We supply farm co-operatives and contract sprayers who work small, steep or wet fields that a tractor can't enter.
We need a battery-powered, six-rotor crop-spraying drone that two people can carry to the field edge.

1. Volume: 200 a year.
2. Payload: 16 litres (16 kg) of spray mix. It must hover for 10 minutes with a full tank.
3. Mass: 22 kg ready to fly, with batteries and an empty tank.
4. Size in flight: at most 2.7 m across the turning propellers.
5. Size for transport: inside a circle of 1.25 m, and at most 0.75 m high.
6. One person unfolds it, folds it and changes batteries by hand, without tools.
7. Supply: 44.4 V, from the six-cell, 22.2 V lithium packs that our customers' chargers take.
8. Spray: at least 3 l/min in all at 3 bar, over a swath of at least 4 m when flown 2 m above the crop.
9. Filling: from a can, through an opening of at least 60 mm, with nothing but its cap taken off first.
10. Thrust: at least twice the take-off weight. If one motor stops, it must still come down under control.
11. A short circuit in one motor's supply must not stop the other motors.
12. Landing: a shock of 5 g with a full tank, on uneven ground.
13. Environment: pesticide and fertiliser mist, and daily hosing down. Electronics bay to IP56.

The maker is a small drone builder with metal, plastics, rubber and electronics workshops, and the usual subcontractors for casting, moulding, forming, cutting, machining and finishing. It doesn't work in carbon fibre.

---

**What the brief asks of each rotor**

Take-off mass is 22 + 16 = 38 kg, or 373 N, so each rotor hovers at 62 N. Twice the weight asks for 124 N each; I size for 159 N, which gives 6 × 159 / 373 = 2.6.

Opposite rotors turn opposite ways. If one motor stops, the controller can stop its opposite too and stay balanced in yaw. The other four then need 93 N each.

In a 5 g landing each of the four legs takes 38 × 9.81 × 5 / 4 = 466 N. On uneven ground two may take it all, 932 N each.

**Propellers that fit both the air and the van**

Two 22 Ah packs in series hold 44.4 × 22 = 977 Wh. Loaded hover takes 2.3 N m at 2,800 rpm on each shaft, which is 4.0 kW for six, and about 4.7 kW with the losses. That empties the packs in 12.5 minutes.

| Choice | Taken | Alternative, and why it loses |
|---|---|---|
| Propeller | 30 inch, 53 mm between discs | 24 inch: hover power rises by 30/24, and the packs are flat in 10 minutes. 34 inch: the discs, 864 mm across, overlap on rotors 815 mm apart |
| Fold | Sideways, upright pin | Downward, with the pin 31 mm under the arm's axis: the motor housing hangs 19 mm off the floor |
| Fold lock | Toggle latch with springs | Threaded collar: several turns on each arm, and the preload depends on the hand |
| Nozzles | One under each motor | A boom as wide as the outer nozzles is 1.63 m long and needs folds of its own |
| Batteries | On a tray in the tank's top | On the hub: they cover the electronics hatch and sit about 250 mm higher |

The rotors stand 815 mm from the centre. The discs sweep 2 × (815 + 381) = 2,392 mm.

**Arms that stay shut at full thrust**

Each arm is a 38.1 mm aluminium tube in two lengths, hinged 421 mm out. At the hub's outer clamp the bending is 159 × 0.638 = 101 N m, or 63 MPa in the 1.6 mm wall. The outer tube has 1.2 mm.

The hinge sees 159 × 0.394 = 63 N m. A lever draws a U-bolt onto a hook with 2.5 kN, set by disc springs. The latch lies 35 mm from the arm's axis and the pin 31 mm on the other side, so the pin pulls 2.8 kN. The faces bear only on 10 mm wide pads at top and bottom, where the lever is longest. With the bearing taken 18 mm above the axis, they stay shut to 5.3 kN × 18 mm = 95 N m. Friction between the discs can take a fifth of that, which leaves 76. Each spring pack therefore nests six discs: four would pull with 1.7 kN and hold only to 65 N m.

The pull bends the hook with 49 MPa, the lever's fin with 115 and the trunnion with 150. Where the U-bolt leaves the hook it bends with 1.26 kN × 2.16 mm = 2.7 N m, and forming it cold takes over 4. The lever's pivot sees about 400 MPa, so it is a hardened pin.

The pull passes 1 mm beyond the lever's pivot, so load holds the lever shut. A sprung catch hooks under a tooth as a second lock. Disc springs on the pin brake the folded arm.

**Motor and drive**

The motor drives the propeller directly: 3 N m rated and 6 N m peak, against 2.3 in hover. At 120 rpm/V, 4,480 rpm takes 37 V, which leaves 7 V for losses. The shaft runs in two 6901 bearings, and a circlip under the lower one carries the thrust. The 80 A controller is screwed to the finned cover of the motor mount, in the rotor's wash.

**Hub**

Two 2.28 mm plates stand 48 mm apart, with a milled seat for each arm between them. The arm's bending becomes a pull in one plate and a push in the other: 159 N × 0.674 m / 50.3 mm = 2.1 kN. The electronics sit on an insulating plate under a magnetic lid.

**Legs and a tank that never shrinks the same way twice**

The tank hangs on two 12.7 mm square crossbars between the legs. These tie each pair of struts, so a straight landing bends a strut most at its clamp: 466 × sin 24° × 0.342 = 65 N m, or 151 MPa. Each bar end has a single bolt and gives no help against sway. With half the landing load sideways as well, that part alone bends a strut with 233 × 0.414 = 96 N m, or 225 MPa. A 6061 tube with the skids' 1.2 mm wall yields at 68 N m, so the struts are 7075 with 2.1 mm. At the clamp, sway adds 233 × 0.312 = 73 N m, or 170 MPa, to the landing's 151.

Rotomoulded polyethylene shrinks unevenly. The M4 tank screws therefore pass through 6.6 to 7.5 mm holes in bars and tray, under thick washers. The inserts sit in blind pockets, so only filler and drain pierce the wall.

**Processes at 200 a year**

| Pieces | Material | Process | What it asks |
|---|---|---|---|
| Hub plates | 7075-T6 | Laser | Flat outlines, plain holes |
| Arm seats, hinge halves, motor mounts, leg clamps | 6061-T6 | Milling | Every face within a cutter's reach |
| Leg sockets, levers, catches, propeller hubs | 7075-T6 | Milling | Same |
| Arm tubes, skids, crossbars, nozzle rods | 6061-T6 | Sawing; all but the rods are jig drilled | Stock sections |
| Struts | 7075-T6 | Sawing, jig drilling | Mitred top |
| Hinge pins | Stainless 420 | Turning, hardening, grinding | Wheel relief |
| Motor bases and bells; shafts | 6061-T6; stainless 303 | Turning | Round sections |
| Canopy, lid, lower shell | ASA | Vacuum forming | 2°, 5° and 20° draft |
| Mount covers, 1,200 a year | A380 | Die casting | 1.5° draft, open-and-shut die |
| Blades, 2,400; tee halves, 1,600 | PA6-GF30 | Injection moulding | Cored root; eye drilled afterwards |
| Tank | HDPE | Rotational moulding | 3 mm wall, wide radii |
| Tray, cover plate | Phenolic laminate | Routing | Flat |

Motor kits, bearings, controllers, packs, pump, nozzles, antennas, connectors and fittings are bought.

**Current, liquid and the fold**

Each pack has its own anti-spark plug, and pulling either cuts the supply. Six outlets on the power board each have a 60 A fuse, and there is no common fuse to stop all rotors at once. The arm's leads run inside the tubes, with loose turns beyond the hinge that pay out as it folds.

Liquid passes filter, pump, flow meter and manifold, then six 8 mm hoses under the arms. The fans are set across the track on every arm.

**Assembly and service**

Seats, posts, sockets and power board go on the lower plate, and the upper plate closes them in. Canopy, bench-built arms, electronics, lower shell and legs follow. The tank goes in with pump, bars and tray attached, on four bolts. The crossbars float on their screws, so they must be set 124 mm apart before tightening. Packs lift 9 mm over rubber stops and slide out at the tail.

**Check against the brief**

| Need | Verdict |
|---|---|
| 200 a year | Met: every process above suits it |
| 16 litres | Met: about 22 litres gross by estimate, with air above |
| 10 minute hover | Missed with the usual reserve: 12.5 minutes to flat at 38 kg, about 11 at the estimated mass. Ten minutes then takes 91% of the charge, where about 80% is usual for lithium packs, so the mass must fall or the packs must grow |
| 22 kg | Missed: the pieces add up to about 25.3 kg; aluminium tubes and plates are part of the reason. To the buyer: will 25.3 kg do, 12.7 kg for each of two carriers? If not, 3.3 kg must come out piece by piece, and not from the frame alone: arm tubes and hub plates weigh only 1.7 + 1.1 = 2.8 kg. Whether so much can go is still to be worked out |
| 2.7 m in flight | Met: 2.39 m |
| Folded 1.25 m, 0.75 m high | Met: 1.13 m and 0.65 m |
| By hand, no tools | To be tested: levers, straps and plugs need no tools, but a lever takes about 88 N at its tip, and fingers must manage that. Open every lever first: a folding arm touches its neighbour's shut lever just short of its stop |
| 44.4 V from six-cell packs | Met: two in series |
| 3 l/min | Met: six tips at 0.6 give 3.6 l/min at 3 bar, and the pump is rated 5 l/min and 3.5 bar |
| 4 m swath | To be tested in the downwash |
| 60 mm filler | Met: 67 mm, leaning out ahead of the canopy |
| Twice the weight | Met, for seconds at a time: 2.6 at 38 kg, 2.35 at 41.3 kg |
| One motor out | To be tested: four rotors have the thrust, but at 41.3 kg each needs 101 N and about 3.8 N m, above the rated 3, so it must land at once |
| Short in one arm | To be tested: each arm has its own fuse, which must open before the packs' protection boards do |
| 5 g landing | Missed: landing and sway together bring a strut to (151 + 170) × 41.3 / 38 = 349 MPa on four legs, but to 698 on two, and 7075 yields at about 500. The struts need a larger section. The leg sockets don't hold yet either. Their flanges, screws and the 2.28 mm lower plate that they pull on must be worked out for landing and sway together at 41.3 kg; sway alone brings 233 × 0.449 × 41.3 / 38 = 114 N m to each flange on four legs, and up to twice that on two. Sockets, tees and tank inserts then need a drop test |
| IP56 bay | To be tested. The motors themselves are open to mist and hosing: their bearings are sealed, but a protective coating on the stators isn't in the model yet. It must be specified, and proved against the chemicals, before release |

The weak spots are the mass, and legs that rely on their four sockets against sway.

The model that follows has struts too weak for a landing on two legs, and leg sockets and a lower plate that are still unproven. It can't be released until all three are put right, the hover has its reserve and the stators have their coating. The mass waits for the buyer's answer.

design.py (build123d, millimetres) builds the pieces and their assembly, and ends with product, the parts list, where each made piece names the folder of its shop programs. Its other words: bodies: what moves as one, the first standing still; joins: how the copies of a body hold; joints: a tree, each at 0 in the pose drawn; stops: copies that meet at the end of a range; springs: their two ends; cables: drawn only; order: each copy with the way it comes from, and how far; show: about six seconds of the product at work; carries: the load of its use; yearly: how many are made in a year; spec: the ratings, loads, sizes and flows of such a product; drives: what moves each axis; tools: tool points with their payload; balances: it walks, flies, swims or balances. Part 1 of 4:

FILE: design.py
"""Six-rotor crop sprayer, 16 litres, with arms that fold sideways. The nose is toward +y."""
import functools
from math import asin, cos, degrees, radians, sin, sqrt, tan

from build123d import *


# ---------------------------------------------------------------- layout
ARM_Z = 490  # arm axes over the floor
ARM_ANGLES = range(0, 360, 60)
SIDE_ANGLES = range(30, 360, 60)  # the flats between the arms
HINGE_R = 421
MOTOR_R = 815
CLEAR = {3: 3.4, 4: 4.5, 5: 5.5, 6: 6.6}  # clearance holes
PITCH = {3: 0.5, 4: 0.7, 5: 0.8, 6: 1}
LEAD = 0.5  # lead-in chamfers

# ---------------------------------------------------------------- hub; heights are over the floor
PLATE_T = 2.28
HUB_GAP = 48  # between the plates
LOWER_Z, UPPER_Z = ARM_Z - HUB_GAP / 2 - PLATE_T, ARM_Z + HUB_GAP / 2
PLATE_ARM, LOWER_SIDE, UPPER_SIDE, PLATE_CORNER = 181, 178, 171, 20  # to the flats
HATCH_D = 168  # opening in the upper plate
WINDOW_R, WINDOW_W, WINDOW_L = 141, 32, 48  # lightening windows over the seats
SEAT_RS, SEAT_T, SEAT_W, SEAT_BOLT_Y, SEAT_SLIT, SEAT_TAP = (110, 172), 10, 56, 23.5, 2, 11
SEAT_MID, SEAT_L, SEAT_WEB, SEAT_CORNER = sum(SEAT_RS) / 2, SEAT_RS[1] - SEAT_RS[0] + SEAT_T, 2.5, 7.5
POST_R, POST_W, POST_T, POST_TAP = 162, 25.4, 7.938, 11
MAINS, MAIN_SIZE, MAIN_BOLT_X, MAIN_UP, MAIN_DROP, MAIN_PLUG_L = ((0, 112), (0, 140)), (36, 18), 24, 4, 20, 20  # an anti-spark connector for each pack
MAIN_PITCH, MAIN_CUP, MAIN_FLANGE, MAIN_KEY = 18, 10, 3, 3  # its solder cups, and the flat that keys it
LEAD_WAYS, LEAD_WAY_D, GROMMET_BORE = ((-91, 52), (91, -52)), 12, 3  # for the socket of the tank's loom and for the aerial leads
BAY_DRAINS, BAY_DRAIN_D = ((25, 165), (-25, -165)), 6  # let out what runs in through the folded arms; the lower shell shields them
LOOM_ANGLE, LOOM_D, LOOM_UP, LOOM_DROP, LOOM_PLUG_D, LOOM_ELBOW = 150, 10, 8, 12, 15, 24
BOARD_D, BOARD_T, BOARD_LIFT, SHELL_DROP = 120, 2, 8, 15
BOARD_HOLES = [(x, y) for x in (-45, 45) for y in (-26, 26)]
BOARD_Z = LOWER_Z + PLATE_T + BOARD_LIFT
OUTLET_R, OUTLET_SIZE, PLUG_H = 46, (10.3, 21, 16), 8  # XT90 outlets, one for each arm
OUTLET_PITCH, SMALL_PITCH, OUTLET_HOLE, BATTERY_HOLE = 11, 5, 5.5, 7.6  # between the pins of XT90 and XT30; holes for XT90 and for 4 AWG
BATTERY_PADS, PUMP_PADS, MODULE_PADS = ((0, 0), (0, 22)), (-32, 18), (0, -48)  # on the board
DECK_D, DECK_T, DECK_LIFT, DECK_POST_R, DECK_POST_ANGLES = 200, 2, 10, 94, (30, 150, 270)  # cover plate
DECK_Z = UPPER_Z + PLATE_T + DECK_LIFT
DECK_SLOT_R, DECK_SLOT = 68, (30, 12)
CONTROLLER, MODULE, RECEIVER, RADIO = (70, 54, 18), (38, 30, 14), (34, 24, 10), (38, 30, 14)
MODULE_R, MODULE_ANGLES = 72, {"power": 240, "receiver": 0, "radio": 180}
PORT_D, PORT_H, SIGNAL_R, LINK_R, SENSOR_R, SENSOR_ANGLES = 6, 4, 22, 20, 10, (30, 90, 150, 270)  # sealed sockets on the flight controller
MODULE_SOCKETS = ((-10, 0), (9, 0), (0, -5), (0, 5))

# ---------------------------------------------------------------- covers
SKIN, SHELL_T = 2, 1.9  # walls after forming
CANOPY_Z, CANOPY_ARM, CANOPY_SIDE, CANOPY_CORNER, CANOPY_DRAFT = 455, 192, 185, 40, 2
SHOULDER = ((199, 511), (172, 543), (145, 554))  # arc from the wall to the lid's seat: radius, height
CREASE = 8
LID_R, LID_Z, LID_TOP, LID_CROWN, LID_EDGE, LID_DRAFT = 150, 554, 579, 740, 6, 5
LID_OPENING, SCOOP_AT, SCOOP_R = 236, (0, 160, 564), 22  # the scoop at the nose lets a finger under the lid's rim
LID_SEAL_R, LID_SEAL = 122, ((-3, 0), (3, 0), (3, 1), (-1.5, 1), (3, 6.2), (2.3, 6.6), (-3, 1))  # a lip on the ledge
HUB_SEAL_T, HUB_SEAL_SQUEEZE, MEMBRANE_D, MEMBRANE_T = 4.76, 1.8, 48, 0.1
MAGNET_D, MAGNET_T, MAGNET_R, MAGNET_ANGLES = 10, 3, 134, (45, 135, 225, 315)
LEDGE_TOP = LID_TOP - SKIN - 2 * MAGNET_T
BOOT_HOLE = 50
CANOPY_SCREW_Z, CANOPY_SCREW_ANGLES = 474, (30, 90, 210, 270)
VENT_ANGLES, VENT_V, VENT_Z, VENT_D, VENT_PITCH, VENT_HOLE = (150, 330), 15, 484, 42, 6.5, 3.5
MASTS = ((30, 14), (90, -25), (210, 14))  # flat, and offset along it
MAST_R, MAST_Z, MAST_ROD_D, MAST_ROD_L, MAST_FOOT_H, MAST_SOCKET = 212, 459, 4, 130, 48, 12
DISC_D, DISC_H = 58, 14
BRACKET_T, BRACKET_W, BRACKET_BEND, BRACKET_BOLTS, BRACKET_TOP, MAST_LEAD_Z = 3.04, 18, 3.2, (471, 481), 487, 497
WHIP_ANGLES, WHIP_V, WHIP_Z, WHIP_OUT, WHIP_H = (30, 210), -22, 480, 42, 165
MAST_STUD, WHIP_STUD, AERIAL_STUD, MANIFOLD_STUD = 11, 10, 8, 10  # long enough for lock nuts
LAMP_AT, LAMP_LEAD_D, LAMP_LEAD_HOLE, LAMP_LEAD_IN = (270, 29), 2, 2.2, 3.6
SHELL_ARM, SHELL_SIDE, SHELL_DRAFT, SHELL_EDGE, SHELL_RIM = 179, 176, 20, 6, LOWER_Z - 0.3  # lower shell
SHELL_Z = LOWER_Z - SHELL_DROP - SHELL_T
NOTCH_X, NOTCH_L, NOTCH_W, NOTCH_CORNER = 132, 50, 44, 8  # round the leg sockets
AERIALS, AERIAL_L = ((125, -92), (135, -31)), 58
SHELL_POST_R, KEY_WAY_D, LOOM_WINDOW_D = 145, 6, 20  # standoffs that steady the shell's rim; holes to the seats' pinch screws and the loom's socket

# ---------------------------------------------------------------- arms; x runs outward, z from the arm's axis
TUBE_D, INNER_WALL, OUTER_WALL = 38.1, 1.6, 1.2
TUBE_BORE = 38.3  # takes drawn tube, which is up to 0.13 over size
TUBE_START, KEY_HOLE = 100, 4.2
RIVET_X, RIVET_D, RIVET_HOLE = 42, 4, 4.1  # a blind rivet clocks and locks each tube in its sleeve
BOOT = ((24.6, -7), (25.8, -5), (25.8, 0), (31, 0), (31, 3.5), (28, 5), (23.5, 22), (20.8, 46), (20.4, 48),
        (18, 48), (18, 40), (21.2, 22), (23, 4), (23, -7))  # radius, length
CLIP_R = 313
SLEEVE_D, SLEEVE_L, SLEEVE_FLOOR, SLEEVE_BLEND = 43, 54, 5, 6
EAR_L, EAR_W, EAR_H, EAR_BOLT_Z, EAR_BLEND, SLIT_W, SLIT_L = 8, 15, 29.5, 25, 2.5, 1.6, 36
SPIGOT_D, SPIGOT_H, SPIGOT_TAPER, INNER_WAY, OUTER_WAY, WAY_MOUTH = 34, 2.5, 30, 31, 26, 2
FACE_PAD, FACE_RELIEF = 10, 0.3  # the joint bears only at top and bottom, so that it stays shut at full thrust
PIN_Y, PIN_D, KNUCKLE_R, KNUCKLE_FLAT, LUG_L = 31, 8, 9, 22.7, 16
FORK_H, TONGUE_H, FORK_PLAY, FORK_FLOOR, HEEL_ANGLE = 34, 14, 0.2, 9.15, 19
BUSH_D, BUSH_L, BUSH_FLANGE, BUSH_RIM, BUSH_LEAD = 10, 7.5, 15, 1, 1  # composite bush 8 x 10 x 7.5
PIN_HEAD_D, PIN_HEAD_H, PIN_L, PIN_THREAD_L, TOMMY_D, TOMMY_Z = 11, 14, 26.3, 11.2, 3, 11.3  # the head bears on the upper bush
BRAKE_DISC, BRAKE_WASHER_T = (8.2, 16, 0.9, 0.09), 1.6  # DIN 2093 A16 as fitted: two of them press with 2 kN and brake the fold with 2 N m
FOLD = 110
# The latch is a toggle: a lever on the outer hinge draws a U-bolt onto a hook of the inner one, with 2.5 kN
LATCH_X, LATCH_Y, LATCH_PIN_D, LATCH_EYE, LATCH_PLAY = 7, -36, 4, 4.5, 0.05  # the lever's pivot
FIN_T, FIN_L, FIN_TOP, FIN_SHOULDER, TOOTH_T, TOOTH_L, TOOTH_GROOVE = 6, 34, -30, -32, 2.5, 2, 3  # the fin carries the pivot, stops the lever and ends in a tooth
TRUNNION_AT, TRUNNION_D, TRUNNION_HOLE, TRUNNION_L, TRUNNION_FLAT, TRUNNION_STEP = (9, 1), 7.938, 8.3, 29, 3, 6.3  # from the pivot: the pull passes 1 mm beyond centre; the eyes are wide, against grit
LINK_D, LINK_BEND, LINK_TAIL, LINK_THREAD, LINK_NUT_X = 4, 10.5, 13.6, 21.6, -4.3
LINK_STACK = ((2.1, 0), (4, 0.05), (4, 4.85), (2.1, 4.9), (2.1, 2.5), (3.9, 2.45), (2.1, 2.4))  # two packs of six DIN 2093 A8, 5.2 free: 1260 N on each leg
HOOK_X, HOOK_H, HOOK_TOP, HOOK_LIP, HOOK_LIP_T, HOOK_GROOVE = -10, 13.5, -39, 1.2, 2, 8
LEVER_H, LEVER_SLOT, LEVER_FORK, LEVER_SLOT_R, CATCH_SLOT = 12, 6.35, 15, 2.5, (18.5, 40)
LEVER = ((-6.5, -6.5), (38, -6.5), (57, -4.5), (57, -1), (38, -1.5), (30, 6), (13.5, 6), (9, 8.2), (-6.5, 5.5))  # from its pivot; the heel at y = 6 lands on the fin
LEVER_CORNERS = (6, 30, 1.5, 1.5, 6, 4, 4.5, 5, 5.5)
CATCH_AT, CATCH_PIN_D = (25.5, 0), 3  # the safety catch lies in the handle and hooks under the tooth; a finger lifts it with the handle
CATCH = ((-5.4, 4.5), (-3, -3.5), (3, -3.5), (13, 3), (22, 3), (29.5, 4.8), (29.5, 7.8), (9, 7.5), (5.5, 11.8), (2.6, 11.8), (0.2, 9.2), (0.2, 8.7), (1.9, 8.7), (1.9, 4.5))  # from its pin
CATCH_SPRING_X, CATCH_SPRING_SEATS, CATCH_SPRING_D, CATCH_WIRE = 43, (-4, 5), 4, 0.4
LEVER_OPEN, LEVER_FREE, LINK_FREE, CATCH_FREE = -101, -95, 120, -11

# ---------------------------------------------------------------- motor mount; x and z from the rotor's axis on the arm's
POT_D, POT_WALL, POT_H, POT_ROOF, NECK_H = 92, 2.2, 26, 4.5, 22
COLLAR_END, COLLAR_ROOT, COLLAR_W, COLLAR_FLANGE, TUBE_END, CAP_END, CLAMP_GAP = -87, -47, 56, 7, -49, -46.3, 0.4
COLLAR_BOLTS = [(x, y) for x in (-80, -57) for y in (-24.5, 24.5)]
COLLAR_MID, SCALLOP_Y, SCALLOP_D, SPOT_FACE_D = -68.5, 29, 12, 6.5  # scallops part the flanges into two bosses a side
POT_BOLT_R, POT_BOLT_ANGLES, POT_BOSS_R, POT_BLEND, POT_WAY = 40, (27, 153, 207, 333), 5, 4.2, 26
BOWL_H, BOWL_FLOOR_D, BOWL_RIM, BOWL_WALL, BOWL_FLOOR_T, BOWL_FLANGE = 22.5, 62, 4, 1.8, 2.5, 4
BED_Z, BED_R, BED_T, ROD_BOSS_R, CAST_DRAFT, CAST_CORNER = -6, 25, 2, 11.5, 1.5, 0.6  # the speed controller lies on a bed that is finned below
RIB_T, RIB_COUNT, WEEP_R, WEEP_D = 1.8, 12, 28.4, 2  # the fins also carry a knock on the nozzle
MOTOR_PCD, MOTOR_PILOT, PHASE_AT, PHASE_D = 45, 30, (22, -24.5), 10
ESC_SIZE, ESC_X, ESC_BOLT_R, ESC_TAP = (46, 56, 15), -3, 18, 6
PHASE_YS, PHASE_Z, BULLET_D, BULLET_IN, BULLET_L = (-7, 0, 7), -2, 3.5, 7, 9  # the phase leads' plugs

# ---------------------------------------------------------------- motor and propeller; z from the mount's top
BASE_D, BASE_T, BASE_BOSS_D, BASE_BOSS_H, BASE_POST_D, BASE_H, BASE_PILOT_H = 91, 2.5, 53, 6, 36, 24, 2
BEARING_BORE, BEARING_D, BEARING_W, BEARING_STEP = 12, 24, 6, 21  # 6901
STATOR_D, STATOR_H, STATOR_SLOTS, YOKE_D, WINDING = 81, 20, 36, 58, 2.7
RING_D, RING_BORE, RING_IRON, POLES = 88.4, 81.8, 1.5, 42
BELL_D, BELL_Z, BELL_TOP, BELL_ROOF, BELL_EDGE = 92, 3.5, 33, 3, 1.5
FLANGE_D, FLANGE_T, SHOULDER_D, PILOT_D, PILOT_UP, SHAFT_END, SHAFT_PLAY = 30, 5, 15, 10, 3, 2, 0.1
CIRCLIP_GROOVE, CIRCLIP_SLOT = 11.5, 1.1  # DIN 471 for a 12 mm shaft
SHAFT_BORE, SHAFT_BORE_L = 7, 26  # the shaft is hollow
BELL_BOLTS, SINK_D = ((0, -11), (0, 11)), 6.8  # countersunk M3 that clock the bell on its shaft
PROP_BOLTS = [(x, y) for x in (-9.5, 9.5) for y in (-5.5, 5.5)]
PIVOT_X, ROOT_W, ROOT_T, HUB_WAIST, HUB_T, HUB_BLOCK, HUB_CORNER, PROP_PLATE_T = 32, 30, 8, 32, 8, 32, 2, 3.04
BLADE_BUSH_D, WASHER_D, WASHER_T, BLADE_FOLD = 10, 20, 1, 94
CORE_W, CORE_R, CORE_Y, CORE_START, CORE_END = 2.4, 10, 3.3, 7, 32  # grooves under the root keep its walls thin
WAVE_ROOM = 0.8  # a wave washer pinches each blade with 70 N; 110 N mm of friction keep it where it is put
HUB_H = HUB_T + ROOT_T + 2 * WASHER_T + WAVE_ROOM
# Blade sections from the pivot: station, leading edge, trailing edge, pitch angle, thickness, edge land, camber
BLADE_ROOT = ((18, ROOT_W / 2, -ROOT_W / 2, 0, ROOT_T, ROOT_T, 0), (32, 15, -18, 8, 6.1, 4.4, 0.3), (50, 17, -27, 18, 5.1, 2, 1.2), (70, 20, -38, 22, 4.5, 1, 2.2))
BLADE_SPAN = (BLADE_ROOT[-1], (140, 19, -34, 16, 4.2, 1, 2.2), (210, 17, -29, 12, 3.6, 1, 1.9), (275, 15, -24, 9, 3, 1, 1.5), (339, 12, -19, 7, 2.2, 1, 1.1))
BLADE_TIP = (BLADE_SPAN[-1], (345, 10, -18.6, 7, 2, 1, 1), (349, 5, -18.3, 7, 1.6, 1, 0.7))
AEROFOIL = ((0, 0), (0.12, 0.8), (0.35, 1), (0.7, 0.6), (1, 0))  # share of the chord, share of the thickness

# ---------------------------------------------------------------- nozzles; z from the arm's axis
SOCKET_D, SOCKET_L, SOCKET_BORE, SOCKET_DEPTH = 20, 44, 16, 26
SOCKET_PILOT, SOCKET_PILOT_H, ROD_WASHER_D, ROD_WASHER_T = 10, 2, 18, 1.6
ROD_D, ROD_WALL, ROD_END = 15.875, 0.9, -186
NOZZLE_TOP, VALVE_Z, CAP_Z, TIP_Z, BARB_X = -168, -192, -215, -249, -14
BAYONET, TIP_FLATS = (5, 23, 3), 13  # the lugs that hold the cap; the tip's hexagon sets its fan across the track on every arm
COUPLING_AT, COUPLING_DIP, COUPLING_L, HOSE_D = (-54, 0, -57), 41, 42, 8

# ---------------------------------------------------------------- landing gear
LEG_D, SKID_WALL, LEG_BORE, LEG_Y, SPLAY = 19.05, 1.2, 19.2, 62, 24
STRUT_WALL = 2.1
STRUT_CLIPS = (270, 400)  # along the front struts, for the feed hose and the tank's loom
SKID_X, SKID_Z, SKID_L = 350, 14.5, 516
LEG_L = (LOWER_Z - SKID_Z) / cos(radians(SPLAY))  # from the skid's axis to the lower plate
LEG_X = SKID_X - LEG_L * sin(radians(SPLAY))
LEG_START, LEG_BOLT, BOLT_WASHER_T = 11, 28, 0.8
FITTING_D, LEG_SOCKET_L, LEG_FLANGE_T, LEG_PAD = 25, 38, 4, 6.5
LEG_HEEL, LEG_SHOULDER, LEG_ROOT, SOCKET_FLAT = 15, 10, 1.5, 12  # the socket's heel, and the flats for its cross bolt
LEG_BOLTS = [(POST_R * cos(radians(30)) - LEG_X, way * (POST_R / 2 - LEG_Y)) for way in (1, -1)] + [(-28, 0)]
TEE_W, TEE_H, TEE_GAP, TEE_BOLT, TEE_WEB, TEE_PEG_Y, TEE_PEG_D = 46, 44, 0.3, 17, 3.3, 32, 4
FOAM_D, FOAM_BORE, FOAM_L, FOAM_END = 29, 18, 172, 5
BAR, BAR_CORNER, BAR_Z, BAR_END = 12.7, 1, 316, 8
CLAMP_L, CLAMP_D, CLAMP_EAR, CLAMP_REACH, CLAMP_FORK, CLAMP_LUG, CLAMP_LUG_W, CLAMP_BOLT_X, CLAMP_BLEND = 16, 25, 3, 26, 32, 20, 13, 15.5, 2.5
CLAMP_AT = (BAR_Z - SKID_Z + CLAMP_REACH * sin(radians(SPLAY))) / cos(radians(SPLAY))  # along the strut
BAR_X = SKID_X - CLAMP_AT * sin(radians(SPLAY)) - CLAMP_REACH * cos(radians(SPLAY))

# ---------------------------------------------------------------- tank, pump and batteries
# Tank sections: height, half width, tail, nose
TANK = ((172, 70, -125, 115, 50, 50), (194, 160, -196, 185, 100, 120), (268, 190, -254, 312, 125, 170), (292, 190, -254, 312, 125, 170), (338, 164, -120, 298, 90, 150))
TANK_BLENDS = (30, 45, 20, 18, 16)
TANK_INWARD = ((1, -0.1, 0.2, -0.2, -0.2, -0.3), (0.9, -0.7, 0.6, -0.5, -0.7, -0.8), (0.4, -1, 1, -1, -1, -1),
               (-0.6, -0.9, 1, -0.9, -0.9, -0.9), (-1, -0.6, 0.2, -0.6, -0.9, -0.7))  # how each size moves for each mm of wall
TANK_WALL, SUMP_Z, TANK_TOP = 3, TANK[0][0], TANK[-1][0]
INSERT_D, INSERT_WAIST, INSERT_L, INSERT_FLANGE, INSERT_TAP, INSERT_THREAD = 7.65, 6.4, 12.7, 1, 10, 4  # blind inserts; the knurl, 8 over its crests, is drawn at its mean
INSERT_HEAD_D, INSERT_GROOVES, INSERT_GROOVE_W = 12, (-4, -8), 1.2  # the melt fills knurl and grooves; a hanger carries 23 N, and 140 in a hard landing
POCKET_D, POCKET_L = 7.6, 14  # the rotomoulder holds no inserts, so they are set hot in blind pockets
RECESS_Z, RECESS_W, RECESS_L, RECESS_Y, GROOVE_W, RECESS_EDGE, RECESS_RIM, RECESS_DRAFT = BAR_Z - BAR / 2 - INSERT_FLANGE, 146, 276, -30, 26, 4, 5, 3
NECK_Y, NECK_Z, NECK_TILT, NECK_BOSS_R, NECK_BOSS_EDGE = 232, 370, 25, 53, 6  # the filler leans out ahead of canopy and mast
NECK_D, NECK_HOLE, NECK_L, NECK_THREAD, NECK_PITCH = 80, 72, 24, 16, 4
HANGER_XS = (80, 140)  # the tank hangs on the crossbars by eight screws
HANGERS, OUTER_HANGERS = [[(way * x, y) for way in (-1, 1) for y in (-LEG_Y, LEG_Y)] for x in HANGER_XS]
HANGER_HOLES, TRAY_HOLE, FOOT_HOLE = (6.6, 7.5), 7, 5.5  # in crossbars, tray, and the feet of pump and clips: wide, as no two tanks shrink alike
TANK_WASHER_D, TANK_WASHER_T, SPACER_D = 12, 1.6, 12.7  # thick DIN 7349 washers and the tab's spacer span the wide holes
TAB_W, TAB_Y, TAB_ROOM = 34, -188, 44
TRAY_Z, TRAY_T = BAR_Z + BAR / 2, 4
PACK, PACK_Y, STRAP_YS, STRAP_W, STRAP_T = (66, 250, 72), -36, (-105, 25), 25, 1.5
TRAY_SLOTS, TRAY_SLOT = [(x, y) for x in (-33, 33) for y in (-140, -120, -100, -20, 0, 20)], (30, 9)
STOP_D, STOP_H, STOP_STUD, STOP_XS = 10, 8, 10, (10, 33)  # rubber stops behind and before the packs
PACK_STOPS = [(way * x, PACK_Y + end * (PACK[1] + STOP_D + 1) / 2) for end, x in zip((-1, 1), STOP_XS) for way in (-1, 1)]
PACK_LEAD_Z, BALANCE_Z, BALANCE = 30, 58, (24, 5, 9)  # power leads and balance socket, at the nose
PUMP_Z, PUMP_END, PUMP_L, PUMP_W, PUMP_D, PUMP_HEAD, PORT_Y = 141, -108, 123, 76, 48, 52, -5
INLET_D, OUTLET_D, STEM_L = 12, 10, 18  # the pump's ports are stems for push-in fittings
PUMP_BOLTS = [(x, y) for x in (-31, 31) for y in (-90, -52)]
DRAIN_Y, DRAIN_D, DRAIN_Z = 85, 14, 152
FILTER_L, FILTER_D, METER_L, METER_D, INLINE_CLIP_X = 72, 34, 56, 30, 56
MANIFOLD_Z, FEED_Z, FEED_ANGLE, FEED_D, MANIFOLD_R = 438, 423, 30, 10, 30

UP = (Align.CENTER, Align.CENTER, Align.MIN)
DOWN = (Align.CENTER, Align.CENTER, Align.MAX)


# ================================================================ shared sketches and places
def facing(point, way):
    """A place at point whose z axis looks along way."""
    return Plane(origin=point, z_dir=way).location


def polar(r, angle, offset=0):
    a = radians(angle)
    return r * cos(a) - offset * sin(a), r * sin(a) + offset * cos(a)


def section(points):
    """Half section of a round piece, as radius and height."""
    with BuildSketch(Plane.XZ) as sketch:
        with BuildLine():
            Polyline(*points, close=True)
        make_face()
    return sketch.sketch


def twelve_sides(to_arm, to_side, corner, z=0):
    with BuildSketch(Plane.XY.offset(z)) as sketch:
        RegularPolygon(to_arm, 6, major_radius=False, rotation=30)
        RegularPolygon(to_side, 6, major_radius=False, mode=Mode.INTERSECT)
        fillet(sketch.vertices(), corner)
    return sketch.sketch


def on_wall(angle, along, z, to_flat=CANOPY_SIDE):
    """A place on the outside of the canopy's wall; its z axis looks outward."""
    reach = to_flat - (z - CANOPY_Z) * tan(radians(CANOPY_DRAFT))
    return Rot(0, 0, angle) * Pos(reach, along, z) * Rot(0, 90 - CANOPY_DRAFT, 0)


def on_ledge(angle):
    """A place on the ledge under the lid."""
    radius = LID_CROWN - SKIN - 2 * MAGNET_T
    return Pos(0, 0, LEDGE_TOP - radius) * Rot(0, 0, angle) * Rot(0, MAGNET_R / radians(radius), 0) * Pos(0, 0, radius)


SEAT_BOLTS = [polar(r, a, y) for a in ARM_ANGLES for r in SEAT_RS for y in (-SEAT_BOLT_Y, SEAT_BOLT_Y)]
POST_BOLTS = [polar(POST_R, a) for a in SIDE_ANGLES]
KEY_BOLTS = [polar(SEAT_RS[0], a) for a in ARM_ANGLES]
DECK_BOLTS = [polar(DECK_POST_R, a) for a in DECK_POST_ANGLES]
SHELL_POSTS = [polar(SHELL_POST_R, a) for a in ARM_ANGLES]
MAIN_BOLTS = [(x + way * MAIN_BOLT_X, y) for x, y in MAINS for way in (-1, 1)]
POT_BOLTS = [polar(POT_BOLT_R, a) for a in POT_BOLT_ANGLES]
ESC_BOLTS = [polar(ESC_BOLT_R, a) for a in range(45, 360, 90)]
SCALLOPS = [(COLLAR_MID, way * SCALLOP_Y) for way in (-1, 1)]
MOTOR_BOLTS = [polar(MOTOR_PCD / 2, a) for a in range(0, 360, 90)]
CORNERS = [(1, 1), (-1, 1), (-1, -1), (1, -1)]  # the four legs
LEG_NUT_BOLTS = [(sx * (LEG_X + x), sy * (LEG_Y + y)) for sx, sy in CORNERS for x, y in LEG_BOLTS[1:]]
VENT_HOLES = [(VENT_PITCH * (i + j / 2), VENT_PITCH * j * sin(radians(60))) for i in range(-2, 3) for j in range(-2, 3) if abs(i + j) <= 2]


# ================================================================ hub
def make_lower_plate():
    with BuildPart() as plate:
        extrude(twelve_sides(PLATE_ARM, LOWER_SIDE, PLATE_CORNER), PLATE_T)
        with Locations(*SEAT_BOLTS, *POST_BOLTS, *LEG_NUT_BOLTS, *BOARD_HOLES, *SHELL_POSTS):
            Hole(CLEAR[4] / 2)
        with Locations(*MAIN_BOLTS):
            Hole(CLEAR[3] / 2)
        with BuildSketch():
            with Locations(*MAINS):
                SlotOverall(MAIN_SIZE[0] + 0.6, MAIN_SIZE[1] + 0.6)
        extrude(amount=PLATE_T, mode=Mode.SUBTRACT)
        with Locations(*LEAD_WAYS):
            Hole(LEAD_WAY_D / 2)
        with Locations(*BAY_DRAINS):
            Hole(BAY_DRAIN_D / 2)
    return plate.part


def make_upper_plate():
    with BuildPart() as plate:
        extrude(twelve_sides(PLATE_ARM, UPPER_SIDE, PLATE_CORNER), PLATE_T)
        Hole(HATCH_D / 2)
        with BuildSketch():
            with PolarLocations(WINDOW_R, len(ARM_ANGLES)):
                SlotOverall(WINDOW_L, WINDOW_W)
        extrude(amount=PLATE_T, mode=Mode.SUBTRACT)
        with Locations(*SEAT_BOLTS, *POST_BOLTS, *KEY_BOLTS):
            Hole(CLEAR[4] / 2)
        with Locations(*DECK_BOLTS):
            Hole(CLEAR[3] / 2)
    return plate.part


def make_cover_plate():
    with BuildPart() as plate:
        with BuildSketch():
            Circle(DECK_D / 2)
            with PolarLocations(DECK_SLOT_R, len(SIDE_ANGLES), SIDE_ANGLES[0]):
                SlotOverall(*DECK_SLOT, mode=Mode.SUBTRACT)
        extrude(amount=DECK_T)
        with Locations(*DECK_BOLTS):
            Hole(CLEAR[3] / 2)
    return plate.part


SEAT_XS = [r - SEAT_MID for r in SEAT_RS]


def seat_window():
    with BuildSketch() as window:
        RectangleRounded(SEAT_L - 2 * SEAT_T, SEAT_W - 2 * SEAT_WEB, SEAT_CORNER)
    return window.sketch


def make_arm_seat():
    """Two slit rings between the plates, joined by webs that carry the arm's bending. Long screws from below draw them shut on the tube."""
    top = HUB_GAP / 2
    with BuildPart() as seat:
        Box(SEAT_L, SEAT_W, HUB_GAP)
        Cylinder(TUBE_BORE / 2, SEAT_L, rotation=(0, 90, 0), mode=Mode.SUBTRACT)
        chamfer(seat.edges().filter_by(GeomType.CIRCLE).sort_by(Axis.X)[-1], LEAD)
        extrude(seat_window(), top, both=True, mode=Mode.SUBTRACT)
        with Locations((0, SEAT_W / 2, 0)):
            Box(SEAT_L, SEAT_W / 2, SEAT_SLIT, mode=Mode.SUBTRACT)
        with Locations(*[facing((x, -SEAT_BOLT_Y, way * top), (0, 0, way)) for x in SEAT_XS for way in (-1, 1)]):
            Cylinder(2, SEAT_TAP, align=DOWN, mode=Mode.SUBTRACT)
            Cylinder(1.65, SEAT_TAP + 2, align=DOWN, mode=Mode.SUBTRACT)
        with Locations(*[(x, SEAT_BOLT_Y) for x in SEAT_XS], (SEAT_XS[0], 0)):
            Cylinder(2, top, align=UP, mode=Mode.SUBTRACT)
        with Locations(*[(x, SEAT_BOLT_Y) for x in SEAT_XS]):
            Cylinder(CLEAR[4] / 2, top, align=DOWN, mode=Mode.SUBTRACT)
    return seat.part


POST_CENTRE = CANOPY_SIDE - SKIN - (ARM_Z - CANOPY_Z) * tan(radians(CANOPY_DRAFT)) - POST_W / 2 - 0.05
POST_PLACE = Pos(POST_CENTRE, 0, ARM_Z) * Rot(0, -CANOPY_DRAFT, 0)  # it leans with the canopy's wall
POST_TAPS = [POST_PLACE.inverse() * at for at in (Pos(POST_R, 0, UPPER_Z), facing((POST_R, 0, LOWER_Z + PLATE_T), (0, 0, -1)),
                                                 on_wall(0, 0, CANOPY_SCREW_Z) * Pos(0, 0, -SKIN))]


def make_hub_post():
    with BuildPart() as post:
        Box(POST_W, POST_T, 2 * HUB_GAP)
        Box(2 * POST_W, 2 * POST_T, HUB_GAP, rotation=(0, CANOPY_DRAFT, 0), mode=Mode.INTERSECT)
        with Locations(*POST_TAPS):
            Cylinder(2, POST_TAP, align=DOWN, mode=Mode.SUBTRACT)
            Cylinder(1.65, POST_TAP + 2, align=DOWN, mode=Mode.SUBTRACT)
    return post.part


def make_power_board():
    with BuildPart() as board:
        Cylinder(BOARD_D / 2, BOARD_T, align=UP)
        with Locations(*BOARD_HOLES):
            Hole(2.15)
        with Locations(*[polar(OUTLET_R, a, way * OUTLET_PITCH / 2) for a in ARM_ANGLES for way in (-1, 1)]):
            Hole(OUTLET_HOLE / 2)
        with Locations(*BATTERY_PADS):
            Hole(BATTERY_HOLE / 2)
        with Locations(*[(x, y + way * SMALL_PITCH / 2) for x, y in (PUMP_PADS, MODULE_PADS) for way in (-1, 1)]):
            Hole(1.35)
    return board.part


# ================================================================ covers
@functools.cache
def canopy_body(inset=0, skirt=0):
    """The canopy's outside, or with an inset the room under it: a twelve-sided wall under a round shoulder."""
    crown = LID_CROWN - SKIN - 2 * MAGNET_T
    step_r, step_z = SHOULDER[-1]
    ledge = (step_r - 1, LEDGE_TOP - crown + sqrt(crown ** 2 - (step_r - 1) ** 2))
    low = CANOPY_Z - 20
    with BuildSketch(Plane.XZ) as dome:
        with BuildLine():
            Polyline((0, low), (SHOULDER[0][0], low), SHOULDER[0])
            ThreePointArc(*SHOULDER)
            Line(SHOULDER[-1], ledge)
            RadiusArc(ledge, (0, LEDGE_TOP), -crown)
            mirror(about=Plane.YZ)
        make_face()
        if inset:
            offset(amount=-inset)
        split(bisect_by=Plane.YZ)
    with BuildPart() as body:
        less = inset - skirt * tan(radians(CANOPY_DRAFT))
        extrude(twelve_sides(CANOPY_ARM - less, CANOPY_SIDE - less, CANOPY_CORNER - less, CANOPY_Z - skirt), LID_TOP - CANOPY_Z + skirt, taper=CANOPY_DRAFT)
        revolve(dome.sketch, Axis.Z, mode=Mode.INTERSECT)
        fillet([e for e in body.edges() if SHOULDER[0][1] < e.bounding_box().min.Z and e.bounding_box().max.Z < SHOULDER[1][1]], CREASE - inset)
        with Locations(SCOOP_AT):
            Sphere(SCOOP_R + inset, rotation=(0, 90, 0), mode=Mode.SUBTRACT)
    return body.part


VENTS = [on_wall(a, VENT_V, VENT_Z) for a in VENT_ANGLES]
MAST_LEADS = [on_wall(a, v, MAST_LEAD_Z) for a, v in MASTS]
LAMP = on_wall(*LAMP_AT, CANOPY_Z)
# Holes in the canopy's wall: place, diameter
CANOPY_HOLES = ([(on_wall(a, 0, ARM_Z, CANOPY_ARM) * Rot(0, CANOPY_DRAFT, 0), BOOT_HOLE) for a in ARM_ANGLES]
                + [(on_wall(a, 0, CANOPY_SCREW_Z), CLEAR[4]) for a in CANOPY_SCREW_ANGLES]
                + [(on_wall(a, v, z), CLEAR[3]) for a, v in MASTS for z in BRACKET_BOLTS]
                + [(at, LEAD_WAY_D) for at in MAST_LEADS]
                + [(on_wall(a, WHIP_V, WHIP_Z), CLEAR[6]) for a in WHIP_ANGLES]
                + [(at, VENT_D) for at in VENTS])


def make_canopy():
    with BuildPart() as canopy:
        add(canopy_body())
        add(canopy_body(SKIN), mode=Mode.SUBTRACT)
        with Locations((0, 0, UPPER_Z)):
            Cylinder(LID_OPENING / 2, LID_TOP - UPPER_Z, align=UP, mode=Mode.SUBTRACT)
        for d in sorted({d for _, d in CANOPY_HOLES}):
            with Locations(*[at for at, size in CANOPY_HOLES if size == d]):
                Cylinder(d / 2, 8 * SKIN, mode=Mode.SUBTRACT)
    return canopy.part


def make_vent():
    """A perforated disc, solvent-welded flush into the canopy's wall."""
    with BuildPart() as vent:
        Cylinder(VENT_D / 2 - 0.05, SKIN, align=UP)
        with Locations(*VENT_HOLES):
            Hole(VENT_HOLE / 2)
    return vent.part


HUB_SEAL_Z = LOWER_Z + PLATE_T - HUB_SEAL_T
HUB_SEAL_INSET = SKIN + (LOWER_Z - CANOPY_Z) * tan(radians(CANOPY_DRAFT)) - HUB_SEAL_SQUEEZE
HUB_SEAL_INSIDE, HUB_SEAL_OUTSIDE = (PLATE_ARM, LOWER_SIDE, PLATE_CORNER), [size - HUB_SEAL_INSET for size in (CANOPY_ARM, CANOPY_SIDE, CANOPY_CORNER)]
LAMP_LEAD = (LAMP * Pos(CANOPY_Z - LOWER_Z, 0, -LAMP_LEAD_IN)).position


def make_hub_seal():
    """A ring of closed-cell foam on the lower plate's edge, which the canopy squeezes. The lamp's lead passes through it."""
    with BuildPart() as seal:
        extrude(twelve_sides(*HUB_SEAL_OUTSIDE), HUB_SEAL_T)
        extrude(twelve_sides(*HUB_SEAL_INSIDE), HUB_SEAL_T, mode=Mode.SUBTRACT)
        with Locations((LAMP_LEAD.X, LAMP_LEAD.Y)):
            Hole(LAMP_LEAD_HOLE / 2)
    return seal.part


@functools.cache
def lid_body(inset=0, skirt=0):
    r, crown, lean = LID_R - inset, LID_CROWN - inset, tan(radians(LID_DRAFT))
    with BuildSketch(Plane.XZ) as half:
        Polygon((0, LID_Z - skirt), (r + skirt * lean, LID_Z - skirt), (r - 30 * lean, LID_Z + 30), (0, LID_Z + 30), align=None)
        with Locations((0, LID_TOP - LID_CROWN)):
            Circle(crown, mode=Mode.INTERSECT)
        fillet(half.vertices().sort_by(Axis.X)[-2], LID_EDGE - inset)
    with BuildPart() as body:
        revolve(half.sketch, Axis.Z)
    return body.part


def make_lid():
    with BuildPart() as lid:
        add(lid_body())
        add(lid_body(SKIN), mode=Mode.SUBTRACT)
    return lid.part


@functools.cache
def shell_body(inset=0, skirt=0):
    across = inset / cos(radians(SHELL_DRAFT)) - skirt * tan(radians(SHELL_DRAFT))
    with BuildPart() as body:
        extrude(twelve_sides(SHELL_ARM - across, SHELL_SIDE - across, CANOPY_CORNER - across, SHELL_RIM + skirt), SHELL_Z + inset - SHELL_RIM - skirt, taper=SHELL_DRAFT)
        fillet(body.edges().group_by(Axis.Z)[0], SHELL_EDGE - inset)
    return body.part


# Holes in the lower shell's floor: x, y, diameter
SHELL_HOLES = ([(*at, CLEAR[4]) for at in (*BOARD_HOLES, *SHELL_POSTS, *AERIALS)] + [(*at, KEY_WAY_D) for at in SEAT_BOLTS[1::2]]
               + [(0, 0, CLEAR[6]), (*LEAD_WAYS[0], LOOM_WINDOW_D)])


def shell_windows():
    with BuildSketch() as windows:
        with Locations(*[(sx * (NOTCH_X + NOTCH_L / 2), sy * LEG_Y) for sx, sy in CORNERS]):
            RectangleRounded(NOTCH_L, NOTCH_W, NOTCH_CORNER)
        with Locations(*MAINS):
            SlotOverall(MAIN_SIZE[0] + 2, MAIN_SIZE[1] + 2)
    return windows.sketch


def make_lower_shell():
    with BuildPart() as shell:
        add(shell_body())
        add(shell_body(SHELL_T), mode=Mode.SUBTRACT)
        with BuildSketch(Plane.XY.offset(SHELL_Z)):
            add(shell_windows())
            for x, y, d in SHELL_HOLES:
                with Locations((x, y)):
                    Circle(d / 2)
        extrude(amount=LOWER_Z - SHELL_Z, mode=Mode.SUBTRACT)
    return shell.part


BRACKET_X = CANOPY_SIDE - (MAST_Z - CANOPY_Z) * tan(radians(CANOPY_DRAFT))  # the wall, level with the foot


def make_mast_bracket():
    """An angle of sheet on the canopy's wall. The origin lies on the wall, level with the top of the foot."""
    lean, high, reach = tan(radians(CANOPY_DRAFT)), BRACKET_TOP - MAST_Z, MAST_R - BRACKET_X
    with BuildPart() as bracket:
        with BuildSketch(Plane.XZ) as side:
            Polygon((BRACKET_T * lean, -BRACKET_T), (reach + BRACKET_W / 2, -BRACKET_T), (reach + BRACKET_W / 2, 0), (BRACKET_T, 0),
                    (BRACKET_T - high * lean, high), (-high * lean, high), align=None)
            fillet(side.vertices().sort_by_distance((BRACKET_T, 0, 0))[0], BRACKET_BEND)
            fillet(side.vertices().sort_by_distance((0, -BRACKET_T, 0))[0], BRACKET_BEND + BRACKET_T)
        extrude(amount=BRACKET_W / 2, both=True)
        fillet(bracket.edges().filter_by(Axis.Z).group_by(Axis.X)[-1], BRACKET_W / 4)
        with Locations((reach, 0, 0)):
            Hole(CLEAR[5] / 2)
        with Locations(*[Pos(-BRACKET_X, 0, -MAST_Z) * on_wall(0, 0, z) for z in BRACKET_BOLTS]):
            Cylinder(CLEAR[3] / 2, 4 * BRACKET_T, mode=Mode.SUBTRACT)
    return bracket.part


def make_mast_rod():
    with BuildPart() as rod:
        Cylinder(MAST_ROD_D / 2, MAST_ROD_L, align=UP)
    return rod.part


# ================================================================ arms
def tube(d, wall, length):
    with BuildPart() as stock:
        with BuildSketch():
            Circle(d / 2)
            Circle(d / 2 - wall, mode=Mode.SUBTRACT)
        extrude(amount=length)
    return stock.part


INNER_L = HINGE_R - SLEEVE_FLOOR - TUBE_START
OUTER_START = HINGE_R + SLEEVE_FLOOR
OUTER_L = MOTOR_R + TUBE_END - OUTER_START
KEY_AT, INNER_RIVET_AT = SEAT_RS[0] - TUBE_START, HINGE_R - RIVET_X - TUBE_START  # along each tube
OUTER_RIVET_AT, MOUNT_RIVET_AT = RIVET_X - SLEEVE_FLOOR, MOTOR_R + COLLAR_MID - OUTER_START


def make_inner_tube():
    with BuildPart() as arm:
        add(tube(TUBE_D, INNER_WALL, INNER_L))
        with Locations(facing((0, 0, KEY_AT), (-1, 0, 0))):  # for the key screw
            Cylinder(KEY_HOLE / 2, TUBE_D, align=UP, mode=Mode.SUBTRACT)
        with Locations(facing((0, 0, INNER_RIVET_AT), (0, -1, 0))):
            Cylinder(RIVET_HOLE / 2, TUBE_D, align=UP, mode=Mode.SUBTRACT)
    return arm.part


def make_outer_tube():
    with BuildPart() as arm:
        add(tube(TUBE_D, OUTER_WALL, OUTER_L))
        with Locations(facing((0, 0, OUTER_RIVET_AT), (0, -1, 0)), facing((0, 0, MOUNT_RIVET_AT), (-1, 0, 0))):
            Cylinder(RIVET_HOLE / 2, TUBE_D, align=UP, mode=Mode.SUBTRACT)
    return arm.part


def make_arm_boot():
    with BuildPart() as boot:
        revolve(section(BOOT), Axis.Z)
    return boot.part


def sleeve_with_lug(y, height, blend=SLEEVE_BLEND):
    """The hinge sleeve seen along the arm, with one lug that reaches to y."""
    with BuildSketch(Plane.YZ) as sketch:
        Circle(SLEEVE_D / 2)
        with Locations((y / 2, 0)):
            Rectangle(abs(y), height)
        fillet([v for v in sketch.vertices() if abs(abs(v.Y) - height / 2) < 0.01 and abs(v.X - y) > 1], blend)
    return sketch.sketch


def sleeve_with_ears(blend=EAR_BLEND):
    with BuildSketch(Plane.YZ) as ears:
        Circle(SLEEVE_D / 2)
        RectangleRounded(EAR_W, 2 * EAR_H, 1.5)
        fillet([v for v in ears.vertices() if abs(abs(v.X) - EAR_W / 2) < 0.01 and abs(v.Y) < SLEEVE_D / 2], blend)
    return ears.sketch


def fork_gap():
    with BuildSketch(Plane.YZ.offset(-FORK_FLOOR)) as gap:
        with Locations((PIN_Y + KNUCKLE_R / 2, FORK_PLAY / 2)):
            Rectangle(4 * KNUCKLE_R, TONGUE_H + 2 * BUSH_RIM + FORK_PLAY)
        Circle(SLEEVE_D / 2, mode=Mode.SUBTRACT)
        fillet(gap.vertices().sort_by(Axis.X)[:2], EAR_BLEND)
    return gap.sketch


def hinge_sleeve(way):
    """A sleeve with pinch ears above and below. It runs from the joint face toward way * x."""
    with BuildPart() as sleeve:
        with BuildSketch(Plane.YZ):
            Circle(SLEEVE_D / 2)
        extrude(amount=way * SLEEVE_L)
        extrude(Pos(way * SLEEVE_L, 0, 0) * sleeve_with_ears(), -way * EAR_L)
    return sleeve.part


def hinge_room(way, passage):
    """What is cut from a sleeve: the tube's seat, the cable way, the slit and the holes of rivet and pinch screws."""
    r = TUBE_BORE / 2
    with BuildPart() as room:
        with BuildSketch(Plane.XY):
            with BuildLine():
                Polyline(*[(way * x, y) for x, y in ((-SPIGOT_H, 0), (-SPIGOT_H, passage / 2), (SLEEVE_FLOOR, passage / 2), (SLEEVE_FLOOR, r),
                                                     (SLEEVE_L - LEAD, r), (SLEEVE_L, r + LEAD), (SLEEVE_L, 0))], close=True)
            make_face()
        revolve(axis=Axis.X)
        with Locations((way * (SLEEVE_L - SLIT_L / 2), 0, 0)):
            Box(SLIT_L, SLIT_W, 3 * EAR_H)
        with Locations(*[facing((way * (SLEEVE_L - EAR_L / 2), 0, z), (0, -1, 0)) for z in (-EAR_BOLT_Z, EAR_BOLT_Z)]):
            Cylinder(CLEAR[3] / 2, EAR_W, align=UP)
            Cylinder(1.5, EAR_W, align=DOWN)
        with Locations(facing((way * RIVET_X, 0, 0), (0, -1, 0))):
            Cylinder(RIVET_HOLE / 2, SLEEVE_D, align=UP)
    return room.part


def knuckle_plan(way):
    """A hinge lug seen from above: the round knuckle, and behind it the heel that stops the fold."""
    heel = radians(HEEL_ANGLE)
    start = (way * KNUCKLE_R * sin(heel), PIN_Y + KNUCKLE_R * cos(heel))
    with BuildSketch() as plan:
        with Locations((0, PIN_Y)):
            Circle(KNUCKLE_R)
        with Locations((0, KNUCKLE_FLAT)):
            Rectangle(2 * KNUCKLE_R, KNUCKLE_R, align=(Align.CENTER, Align.MAX), mode=Mode.SUBTRACT)
        with BuildLine():
            Polyline((0, PIN_Y), start, (way * LUG_L, start[1] - (LUG_L - abs(start[0])) * tan(heel)), (way * LUG_L, -PIN_Y), (0, -PIN_Y), close=True)
        make_face()
    return plan.sketch


def hinge_lug(way, height):
    with BuildPart() as lug:
        extrude(sleeve_with_lug(PIN_Y + KNUCKLE_R, height), LUG_L, both=True)
        extrude(knuckle_plan(way), SLEEVE_D, both=True, mode=Mode.INTERSECT)
    return lug.part


HOOK_R = LINK_BEND - LINK_D / 2
HOOK_L = HOOK_R + HOOK_LIP - HOOK_X
HOOK_FLOOR = HOOK_TOP + HOOK_LIP_T + HOOK_GROOVE
LINK_L = LATCH_X + TRUNNION_AT[0] - HOOK_X  # from the trunnion to the middle of the bend

def behind_hook(x, y):
    """What is cut away behind the hook's round back, which is centred on x; the sketch lies at y."""
    with BuildSketch(Plane.XZ.offset(-y)) as room:
        with Locations((x, 0)):
            Rectangle(2 * HOOK_R, 2 * HOOK_R, align=(Align.MAX, Align.CENTER))
            Circle(HOOK_R, mode=Mode.SUBTRACT)
    return room.sketch


def make_inner_hinge():
    """The fixed half: a fork for the hinge pin on one side, the latch's hook on the other."""
    with BuildPart() as hinge:
        add(hinge_sleeve(-1))
        add(hinge_lug(-1, FORK_H))
        extrude(fork_gap(), 2 * FORK_FLOOR, mode=Mode.SUBTRACT)
        extrude(sleeve_with_lug(HOOK_TOP, HOOK_H), -HOOK_L)
        extrude(behind_hook(HOOK_X - HOOK_LIP, HOOK_FLOOR), HOOK_GROOVE + HOOK_LIP_T, dir=(0, -1, 0), mode=Mode.SUBTRACT)
        extrude(behind_hook(HOOK_X, HOOK_FLOOR), HOOK_GROOVE, dir=(0, -1, 0), mode=Mode.SUBTRACT)
        with Locations((0, PIN_Y, 0)):
            Cylinder(PIN_D / 2, FORK_H, mode=Mode.SUBTRACT)
            Cylinder(PIN_HEAD_D / 2, FORK_H, align=UP, mode=Mode.SUBTRACT)
        add(hinge_room(-1, INNER_WAY), mode=Mode.SUBTRACT)
        with Locations(facing((0, 0, 0), (-1, 0, 0))):  # the spigot's socket
            Cone(SPIGOT_D / 2 + 0.05, SPIGOT_D / 2 + 0.05 - SLEEVE_FLOOR * tan(radians(SPIGOT_TAPER)), SLEEVE_FLOOR, align=UP, mode=Mode.SUBTRACT)
        with BuildSketch(Plane.YZ):
            with Locations(((KNUCKLE_FLAT + HOOK_TOP) / 2, 0)):
                Rectangle(KNUCKLE_FLAT - HOOK_TOP, SLEEVE_D)
            Rectangle(FACE_PAD, SLEEVE_D, mode=Mode.SUBTRACT)
        extrude(amount=-FACE_RELIEF, mode=Mode.SUBTRACT)
    return hinge.part


def fin_plan():
    """The latch's fin seen from above: an eye for the lever's pivot, and behind it the land for the lever's heel."""
    back = LATCH_X + LATCH_EYE
    with BuildSketch() as plan:
        Polygon((0, 0), (0, FIN_SHOULDER), (LATCH_X - LATCH_EYE, LATCH_Y - LATCH_EYE), (back, LATCH_Y - LATCH_EYE), (back, FIN_TOP), (FIN_L, FIN_TOP), (FIN_L, 0), align=None)
        fillet([v for v in plan.vertices() if 0 < v.X < FIN_L], LATCH_EYE - 0.1)
    return plan.sketch


def make_outer_hinge():
    """The folding half: a tongue with two bushes on one side, the fin for the latch's lever on the other."""
    with BuildPart() as hinge:
        add(hinge_sleeve(1))
        extrude(sleeve_with_lug(LATCH_Y - LATCH_EYE, FIN_T), FIN_L)
        add(hinge_lug(1, TONGUE_H))
        with BuildSketch():
            with Locations((0, FIN_TOP)):
                Rectangle(FIN_L, FIN_L, align=(Align.MIN, Align.MAX))
            add(fin_plan(), mode=Mode.SUBTRACT)
        extrude(amount=FIN_T, both=True, mode=Mode.SUBTRACT)
        with Locations((FIN_L, FIN_TOP + TOOTH_T, 0)):
            Box(2 * TOOTH_L, TOOTH_GROOVE, SLEEVE_D, align=(Align.CENTER, Align.MIN, Align.CENTER), mode=Mode.SUBTRACT)
        with Locations((LATCH_X, LATCH_Y)):
            Hole(LATCH_PIN_D / 2)
        with Locations(facing((0, 0, 0), (-1, 0, 0))):  # the spigot
            Cone(SPIGOT_D / 2, SPIGOT_D / 2 - SPIGOT_H * tan(radians(SPIGOT_TAPER)), SPIGOT_H, align=UP)
        with Locations((0, PIN_Y, 0)):
            Cylinder(BUSH_D / 2, TONGUE_H, mode=Mode.SUBTRACT)
        chamfer([e for e in hinge.edges().filter_by(GeomType.CIRCLE) if abs(e.radius - BUSH_D / 2) < 0.01], BUSH_LEAD)
        add(hinge_room(1, OUTER_WAY), mode=Mode.SUBTRACT)
        with Locations(facing((-SPIGOT_H, 0, 0), (1, 0, 0))):  # a mouth that spares the loom
            Cone(OUTER_WAY / 2 + WAY_MOUTH, OUTER_WAY / 2, WAY_MOUTH, align=UP, mode=Mode.SUBTRACT)
    return hinge.part


PIN_R, PIN_HEAD_R, PIN_TIP = PIN_D / 2 - 0.015, PIN_HEAD_D / 2 - 0.015, -PIN_L - PIN_THREAD_L
PIN_RELIEF, THREAD_RELIEF = (PIN_R - 0.2, 0.8), (2.3, 2)  # radius and width: for the grinding wheel, for the M6 thread


def make_hinge_pin():
    """The head's underside is at z = 0. A tommy bar holds the head while the nut is set."""
    (neck, neck_w), (core, core_w) = PIN_RELIEF, THREAD_RELIEF
    with BuildPart() as pin:
        revolve(section(((0, PIN_HEAD_H), (PIN_HEAD_R - LEAD, PIN_HEAD_H), (PIN_HEAD_R, PIN_HEAD_H - LEAD), (PIN_HEAD_R, 0), (neck, 0), (neck, -neck_w), (PIN_R, -neck_w),
                         (PIN_R, LEAD - PIN_L), (PIN_R - LEAD, -PIN_L), (core, -PIN_L), (core, -PIN_L - core_w), (3, -PIN_L - core_w), (3, PIN_TIP + 0.7), (core, PIN_TIP), (0, PIN_TIP))), Axis.Z)
        with Locations(facing((0, 0, TOMMY_Z), (1, 0, 0))):
            Cylinder(TOMMY_D / 2, PIN_HEAD_D, mode=Mode.SUBTRACT)
    return pin.part


def make_latch_link():
    """A U-bolt with M4 ends; the origin lies on the trunnion's axis."""
    with BuildPart() as link:
        with BuildLine(Plane.XZ) as path:
            leg = Line((LINK_TAIL, LINK_BEND), (-LINK_L, LINK_BEND))
            bend = JernArc(leg @ 1, leg % 1, LINK_BEND, 180)
            Line((-LINK_L, -LINK_BEND), (LINK_TAIL, -LINK_BEND))
        with BuildSketch(Plane.YZ.offset(LINK_TAIL)):
            with Locations((0, LINK_BEND)):
                Circle(LINK_D / 2)
        sweep(path=path.wire())
        chamfer([e for e in link.edges() if e.bounding_box().min.X > LINK_TAIL - 0.01], LEAD)
    return link.part


def make_latch_trunnion():
    """It turns in the lever; the link's springs bear on its two flats."""
    with BuildPart() as trunnion:
        Cylinder(TRUNNION_D / 2, TRUNNION_L)
        with Locations(*[(TRUNNION_FLAT, 0, way * TRUNNION_L / 2) for way in (-1, 1)]):
            Box(TRUNNION_D, TRUNNION_D, TRUNNION_L - 2 * TRUNNION_STEP, align=(Align.MIN, Align.CENTER, Align.CENTER), mode=Mode.SUBTRACT)
        with Locations(*[facing((0, 0, way * LINK_BEND), (1, 0, 0)) for way in (-1, 1)]):
            Cylinder(KEY_HOLE / 2, TRUNNION_D, mode=Mode.SUBTRACT)
    return trunnion.part


def catch_slot():
    start, end = CATCH_SLOT
    with BuildSketch(Plane.XZ) as slot:
        with Locations(((start + end) / 2, 0)):
            RectangleRounded(end - start, LEVER_SLOT, LEVER_SLOT_R)
    return slot.sketch


def make_latch_lever():
    """Forked round the fin, with a slot for the safety catch. Shut, the link's pull holds its heel on the fin; about 88 N at its tip works it."""
    with BuildPart() as lever:
        with BuildSketch() as plan:
            Polygon(*LEVER, align=None)
            for corner, radius in zip(LEVER, LEVER_CORNERS):
                fillet(plan.vertices().sort_by_distance(corner)[0], radius)
        extrude(amount=LEVER_H / 2, both=True)
        Box(2 * LEVER_FORK, 2 * LEVER_H, LEVER_SLOT, mode=Mode.SUBTRACT)
        extrude(catch_slot(), LEVER_H, both=True, mode=Mode.SUBTRACT)
        for at, d in (((0, 0), LATCH_PIN_D + 2 * LATCH_PLAY), (TRUNNION_AT, TRUNNION_HOLE), (CATCH_AT, CATCH_PIN_D)):
            with Locations(at):
                Hole(d / 2)
        with Locations(facing((CATCH_SPRING_X, CATCH_SPRING_SEATS[0], 0), (0, 1, 0))):
            Cylinder(KEY_HOLE / 2, LEVER_H, align=UP, mode=Mode.SUBTRACT)
    return lever.part


def make_safety_catch():
    """Its pin lies over the tooth, so a load doesn't open it; its sloping nose rides past the tooth as the lever shuts."""
    with BuildPart() as catch:
        with BuildSketch():
            Polygon(*CATCH, align=None)
        extrude(amount=FIN_T / 2, both=True)
        Hole(CATCH_PIN_D / 2 + LATCH_PLAY)
        with Locations(facing((CATCH_SPRING_X - CATCH_AT[0], CATCH_SPRING_SEATS[1], 0), (0, -1, 0))):
            Cylinder(KEY_HOLE / 2, LEVER_H, align=UP, mode=Mode.SUBTRACT)
    return catch.part


def make_catch_spring():
    with BuildPart() as spring:
        add(tube(CATCH_SPRING_D, CATCH_WIRE, CATCH_SPRING_SEATS[1] - CATCH_SPRING_SEATS[0]))
    return spring.part


# ================================================================ motor mount
def mount_plan(end):
    """The pot, with its neck as far as end."""
    with BuildSketch() as plan:
        Circle(POT_D / 2)
        Rectangle(-end, COLLAR_W, align=(Align.MAX, Align.CENTER))
        fillet([v for v in plan.vertices() if end + 1 < v.X < 0], SLEEVE_BLEND)
    return plan.sketch


def mount_collar():
    with BuildSketch(Plane.YZ.offset(COLLAR_ROOT)) as collar:
        Circle(SLEEVE_D / 2)
        Rectangle(COLLAR_W, 2 * COLLAR_FLANGE)
        fillet([v for v in collar.vertices() if 1 < v.Y and abs(v.X) < SLEEVE_D / 2], SLEEVE_BLEND)
        split(bisect_by=Plane.ZX)
    return collar.sketch


def mount_pocket():
    r = POT_D / 2 - POT_WALL
    with BuildSketch() as pocket:
        Circle(r)
        with Locations(*POT_BOLTS):
            Circle(POT_BOSS_R, mode=Mode.SUBTRACT)
        fillet([v for v in pocket.vertices() if abs(Vector(v).length - r) < 0.01 and abs(v.Y) > 1], POT_BLEND)
    return pocket.sketch


def make_motor_mount():
    """A pot that carries the motor and houses its controller, with the upper half of the tube's clamp."""
    inside = POT_H - POT_ROOF
    with BuildPart() as mount:
        Cylinder(POT_D / 2, POT_H, align=UP)
        extrude(mount_plan(COLLAR_ROOT), NECK_H)
        extrude(mount_collar(), COLLAR_END - COLLAR_ROOT)
        extrude(mount_pocket(), inside, mode=Mode.SUBTRACT)
        with Locations(facing((COLLAR_END, 0, 0), (1, 0, 0))):
            Cylinder(TUBE_D / 2, TUBE_END - COLLAR_END, align=UP, mode=Mode.SUBTRACT)
            Cylinder(POT_WAY / 2, -POT_D / 3 - COLLAR_END, align=UP, mode=Mode.SUBTRACT)
        with Locations((0, 0, inside)):
            Cylinder(MOTOR_PILOT / 2, POT_ROOF, align=UP, mode=Mode.SUBTRACT)
            with Locations(*MOTOR_BOLTS):
                Cylinder(CLEAR[4] / 2, POT_ROOF, align=UP, mode=Mode.SUBTRACT)
            with Locations(PHASE_AT):
                Cylinder(PHASE_D / 2, POT_ROOF, align=UP, mode=Mode.SUBTRACT)
        for places, d in ((COLLAR_BOLTS, 3), (SCALLOPS, SCALLOP_D), ([(COLLAR_MID, 0)], RIVET_HOLE)):
            with Locations(*places):
                Cylinder(d / 2, POT_H, align=UP, mode=Mode.SUBTRACT)
        with Locations(*POT_BOLTS):
            Cylinder(1.5, 9, align=UP, mode=Mode.SUBTRACT)
            Cylinder(1.25, 11, align=UP, mode=Mode.SUBTRACT)
    return mount.part


def cap_section():
    with BuildSketch(Plane.YZ.offset(COLLAR_END)) as cap:
        Circle(SLEEVE_D / 2)
        Rectangle(COLLAR_W, 2 * COLLAR_FLANGE)
        fillet([v for v in cap.vertices() if v.Y < -1 and abs(v.X) < SLEEVE_D / 2], SLEEVE_BLEND)
        with Locations((0, -CLAMP_GAP)):
            Rectangle(2 * COLLAR_W, SLEEVE_D, align=(Align.CENTER, Align.MIN), mode=Mode.SUBTRACT)
    return cap.sketch
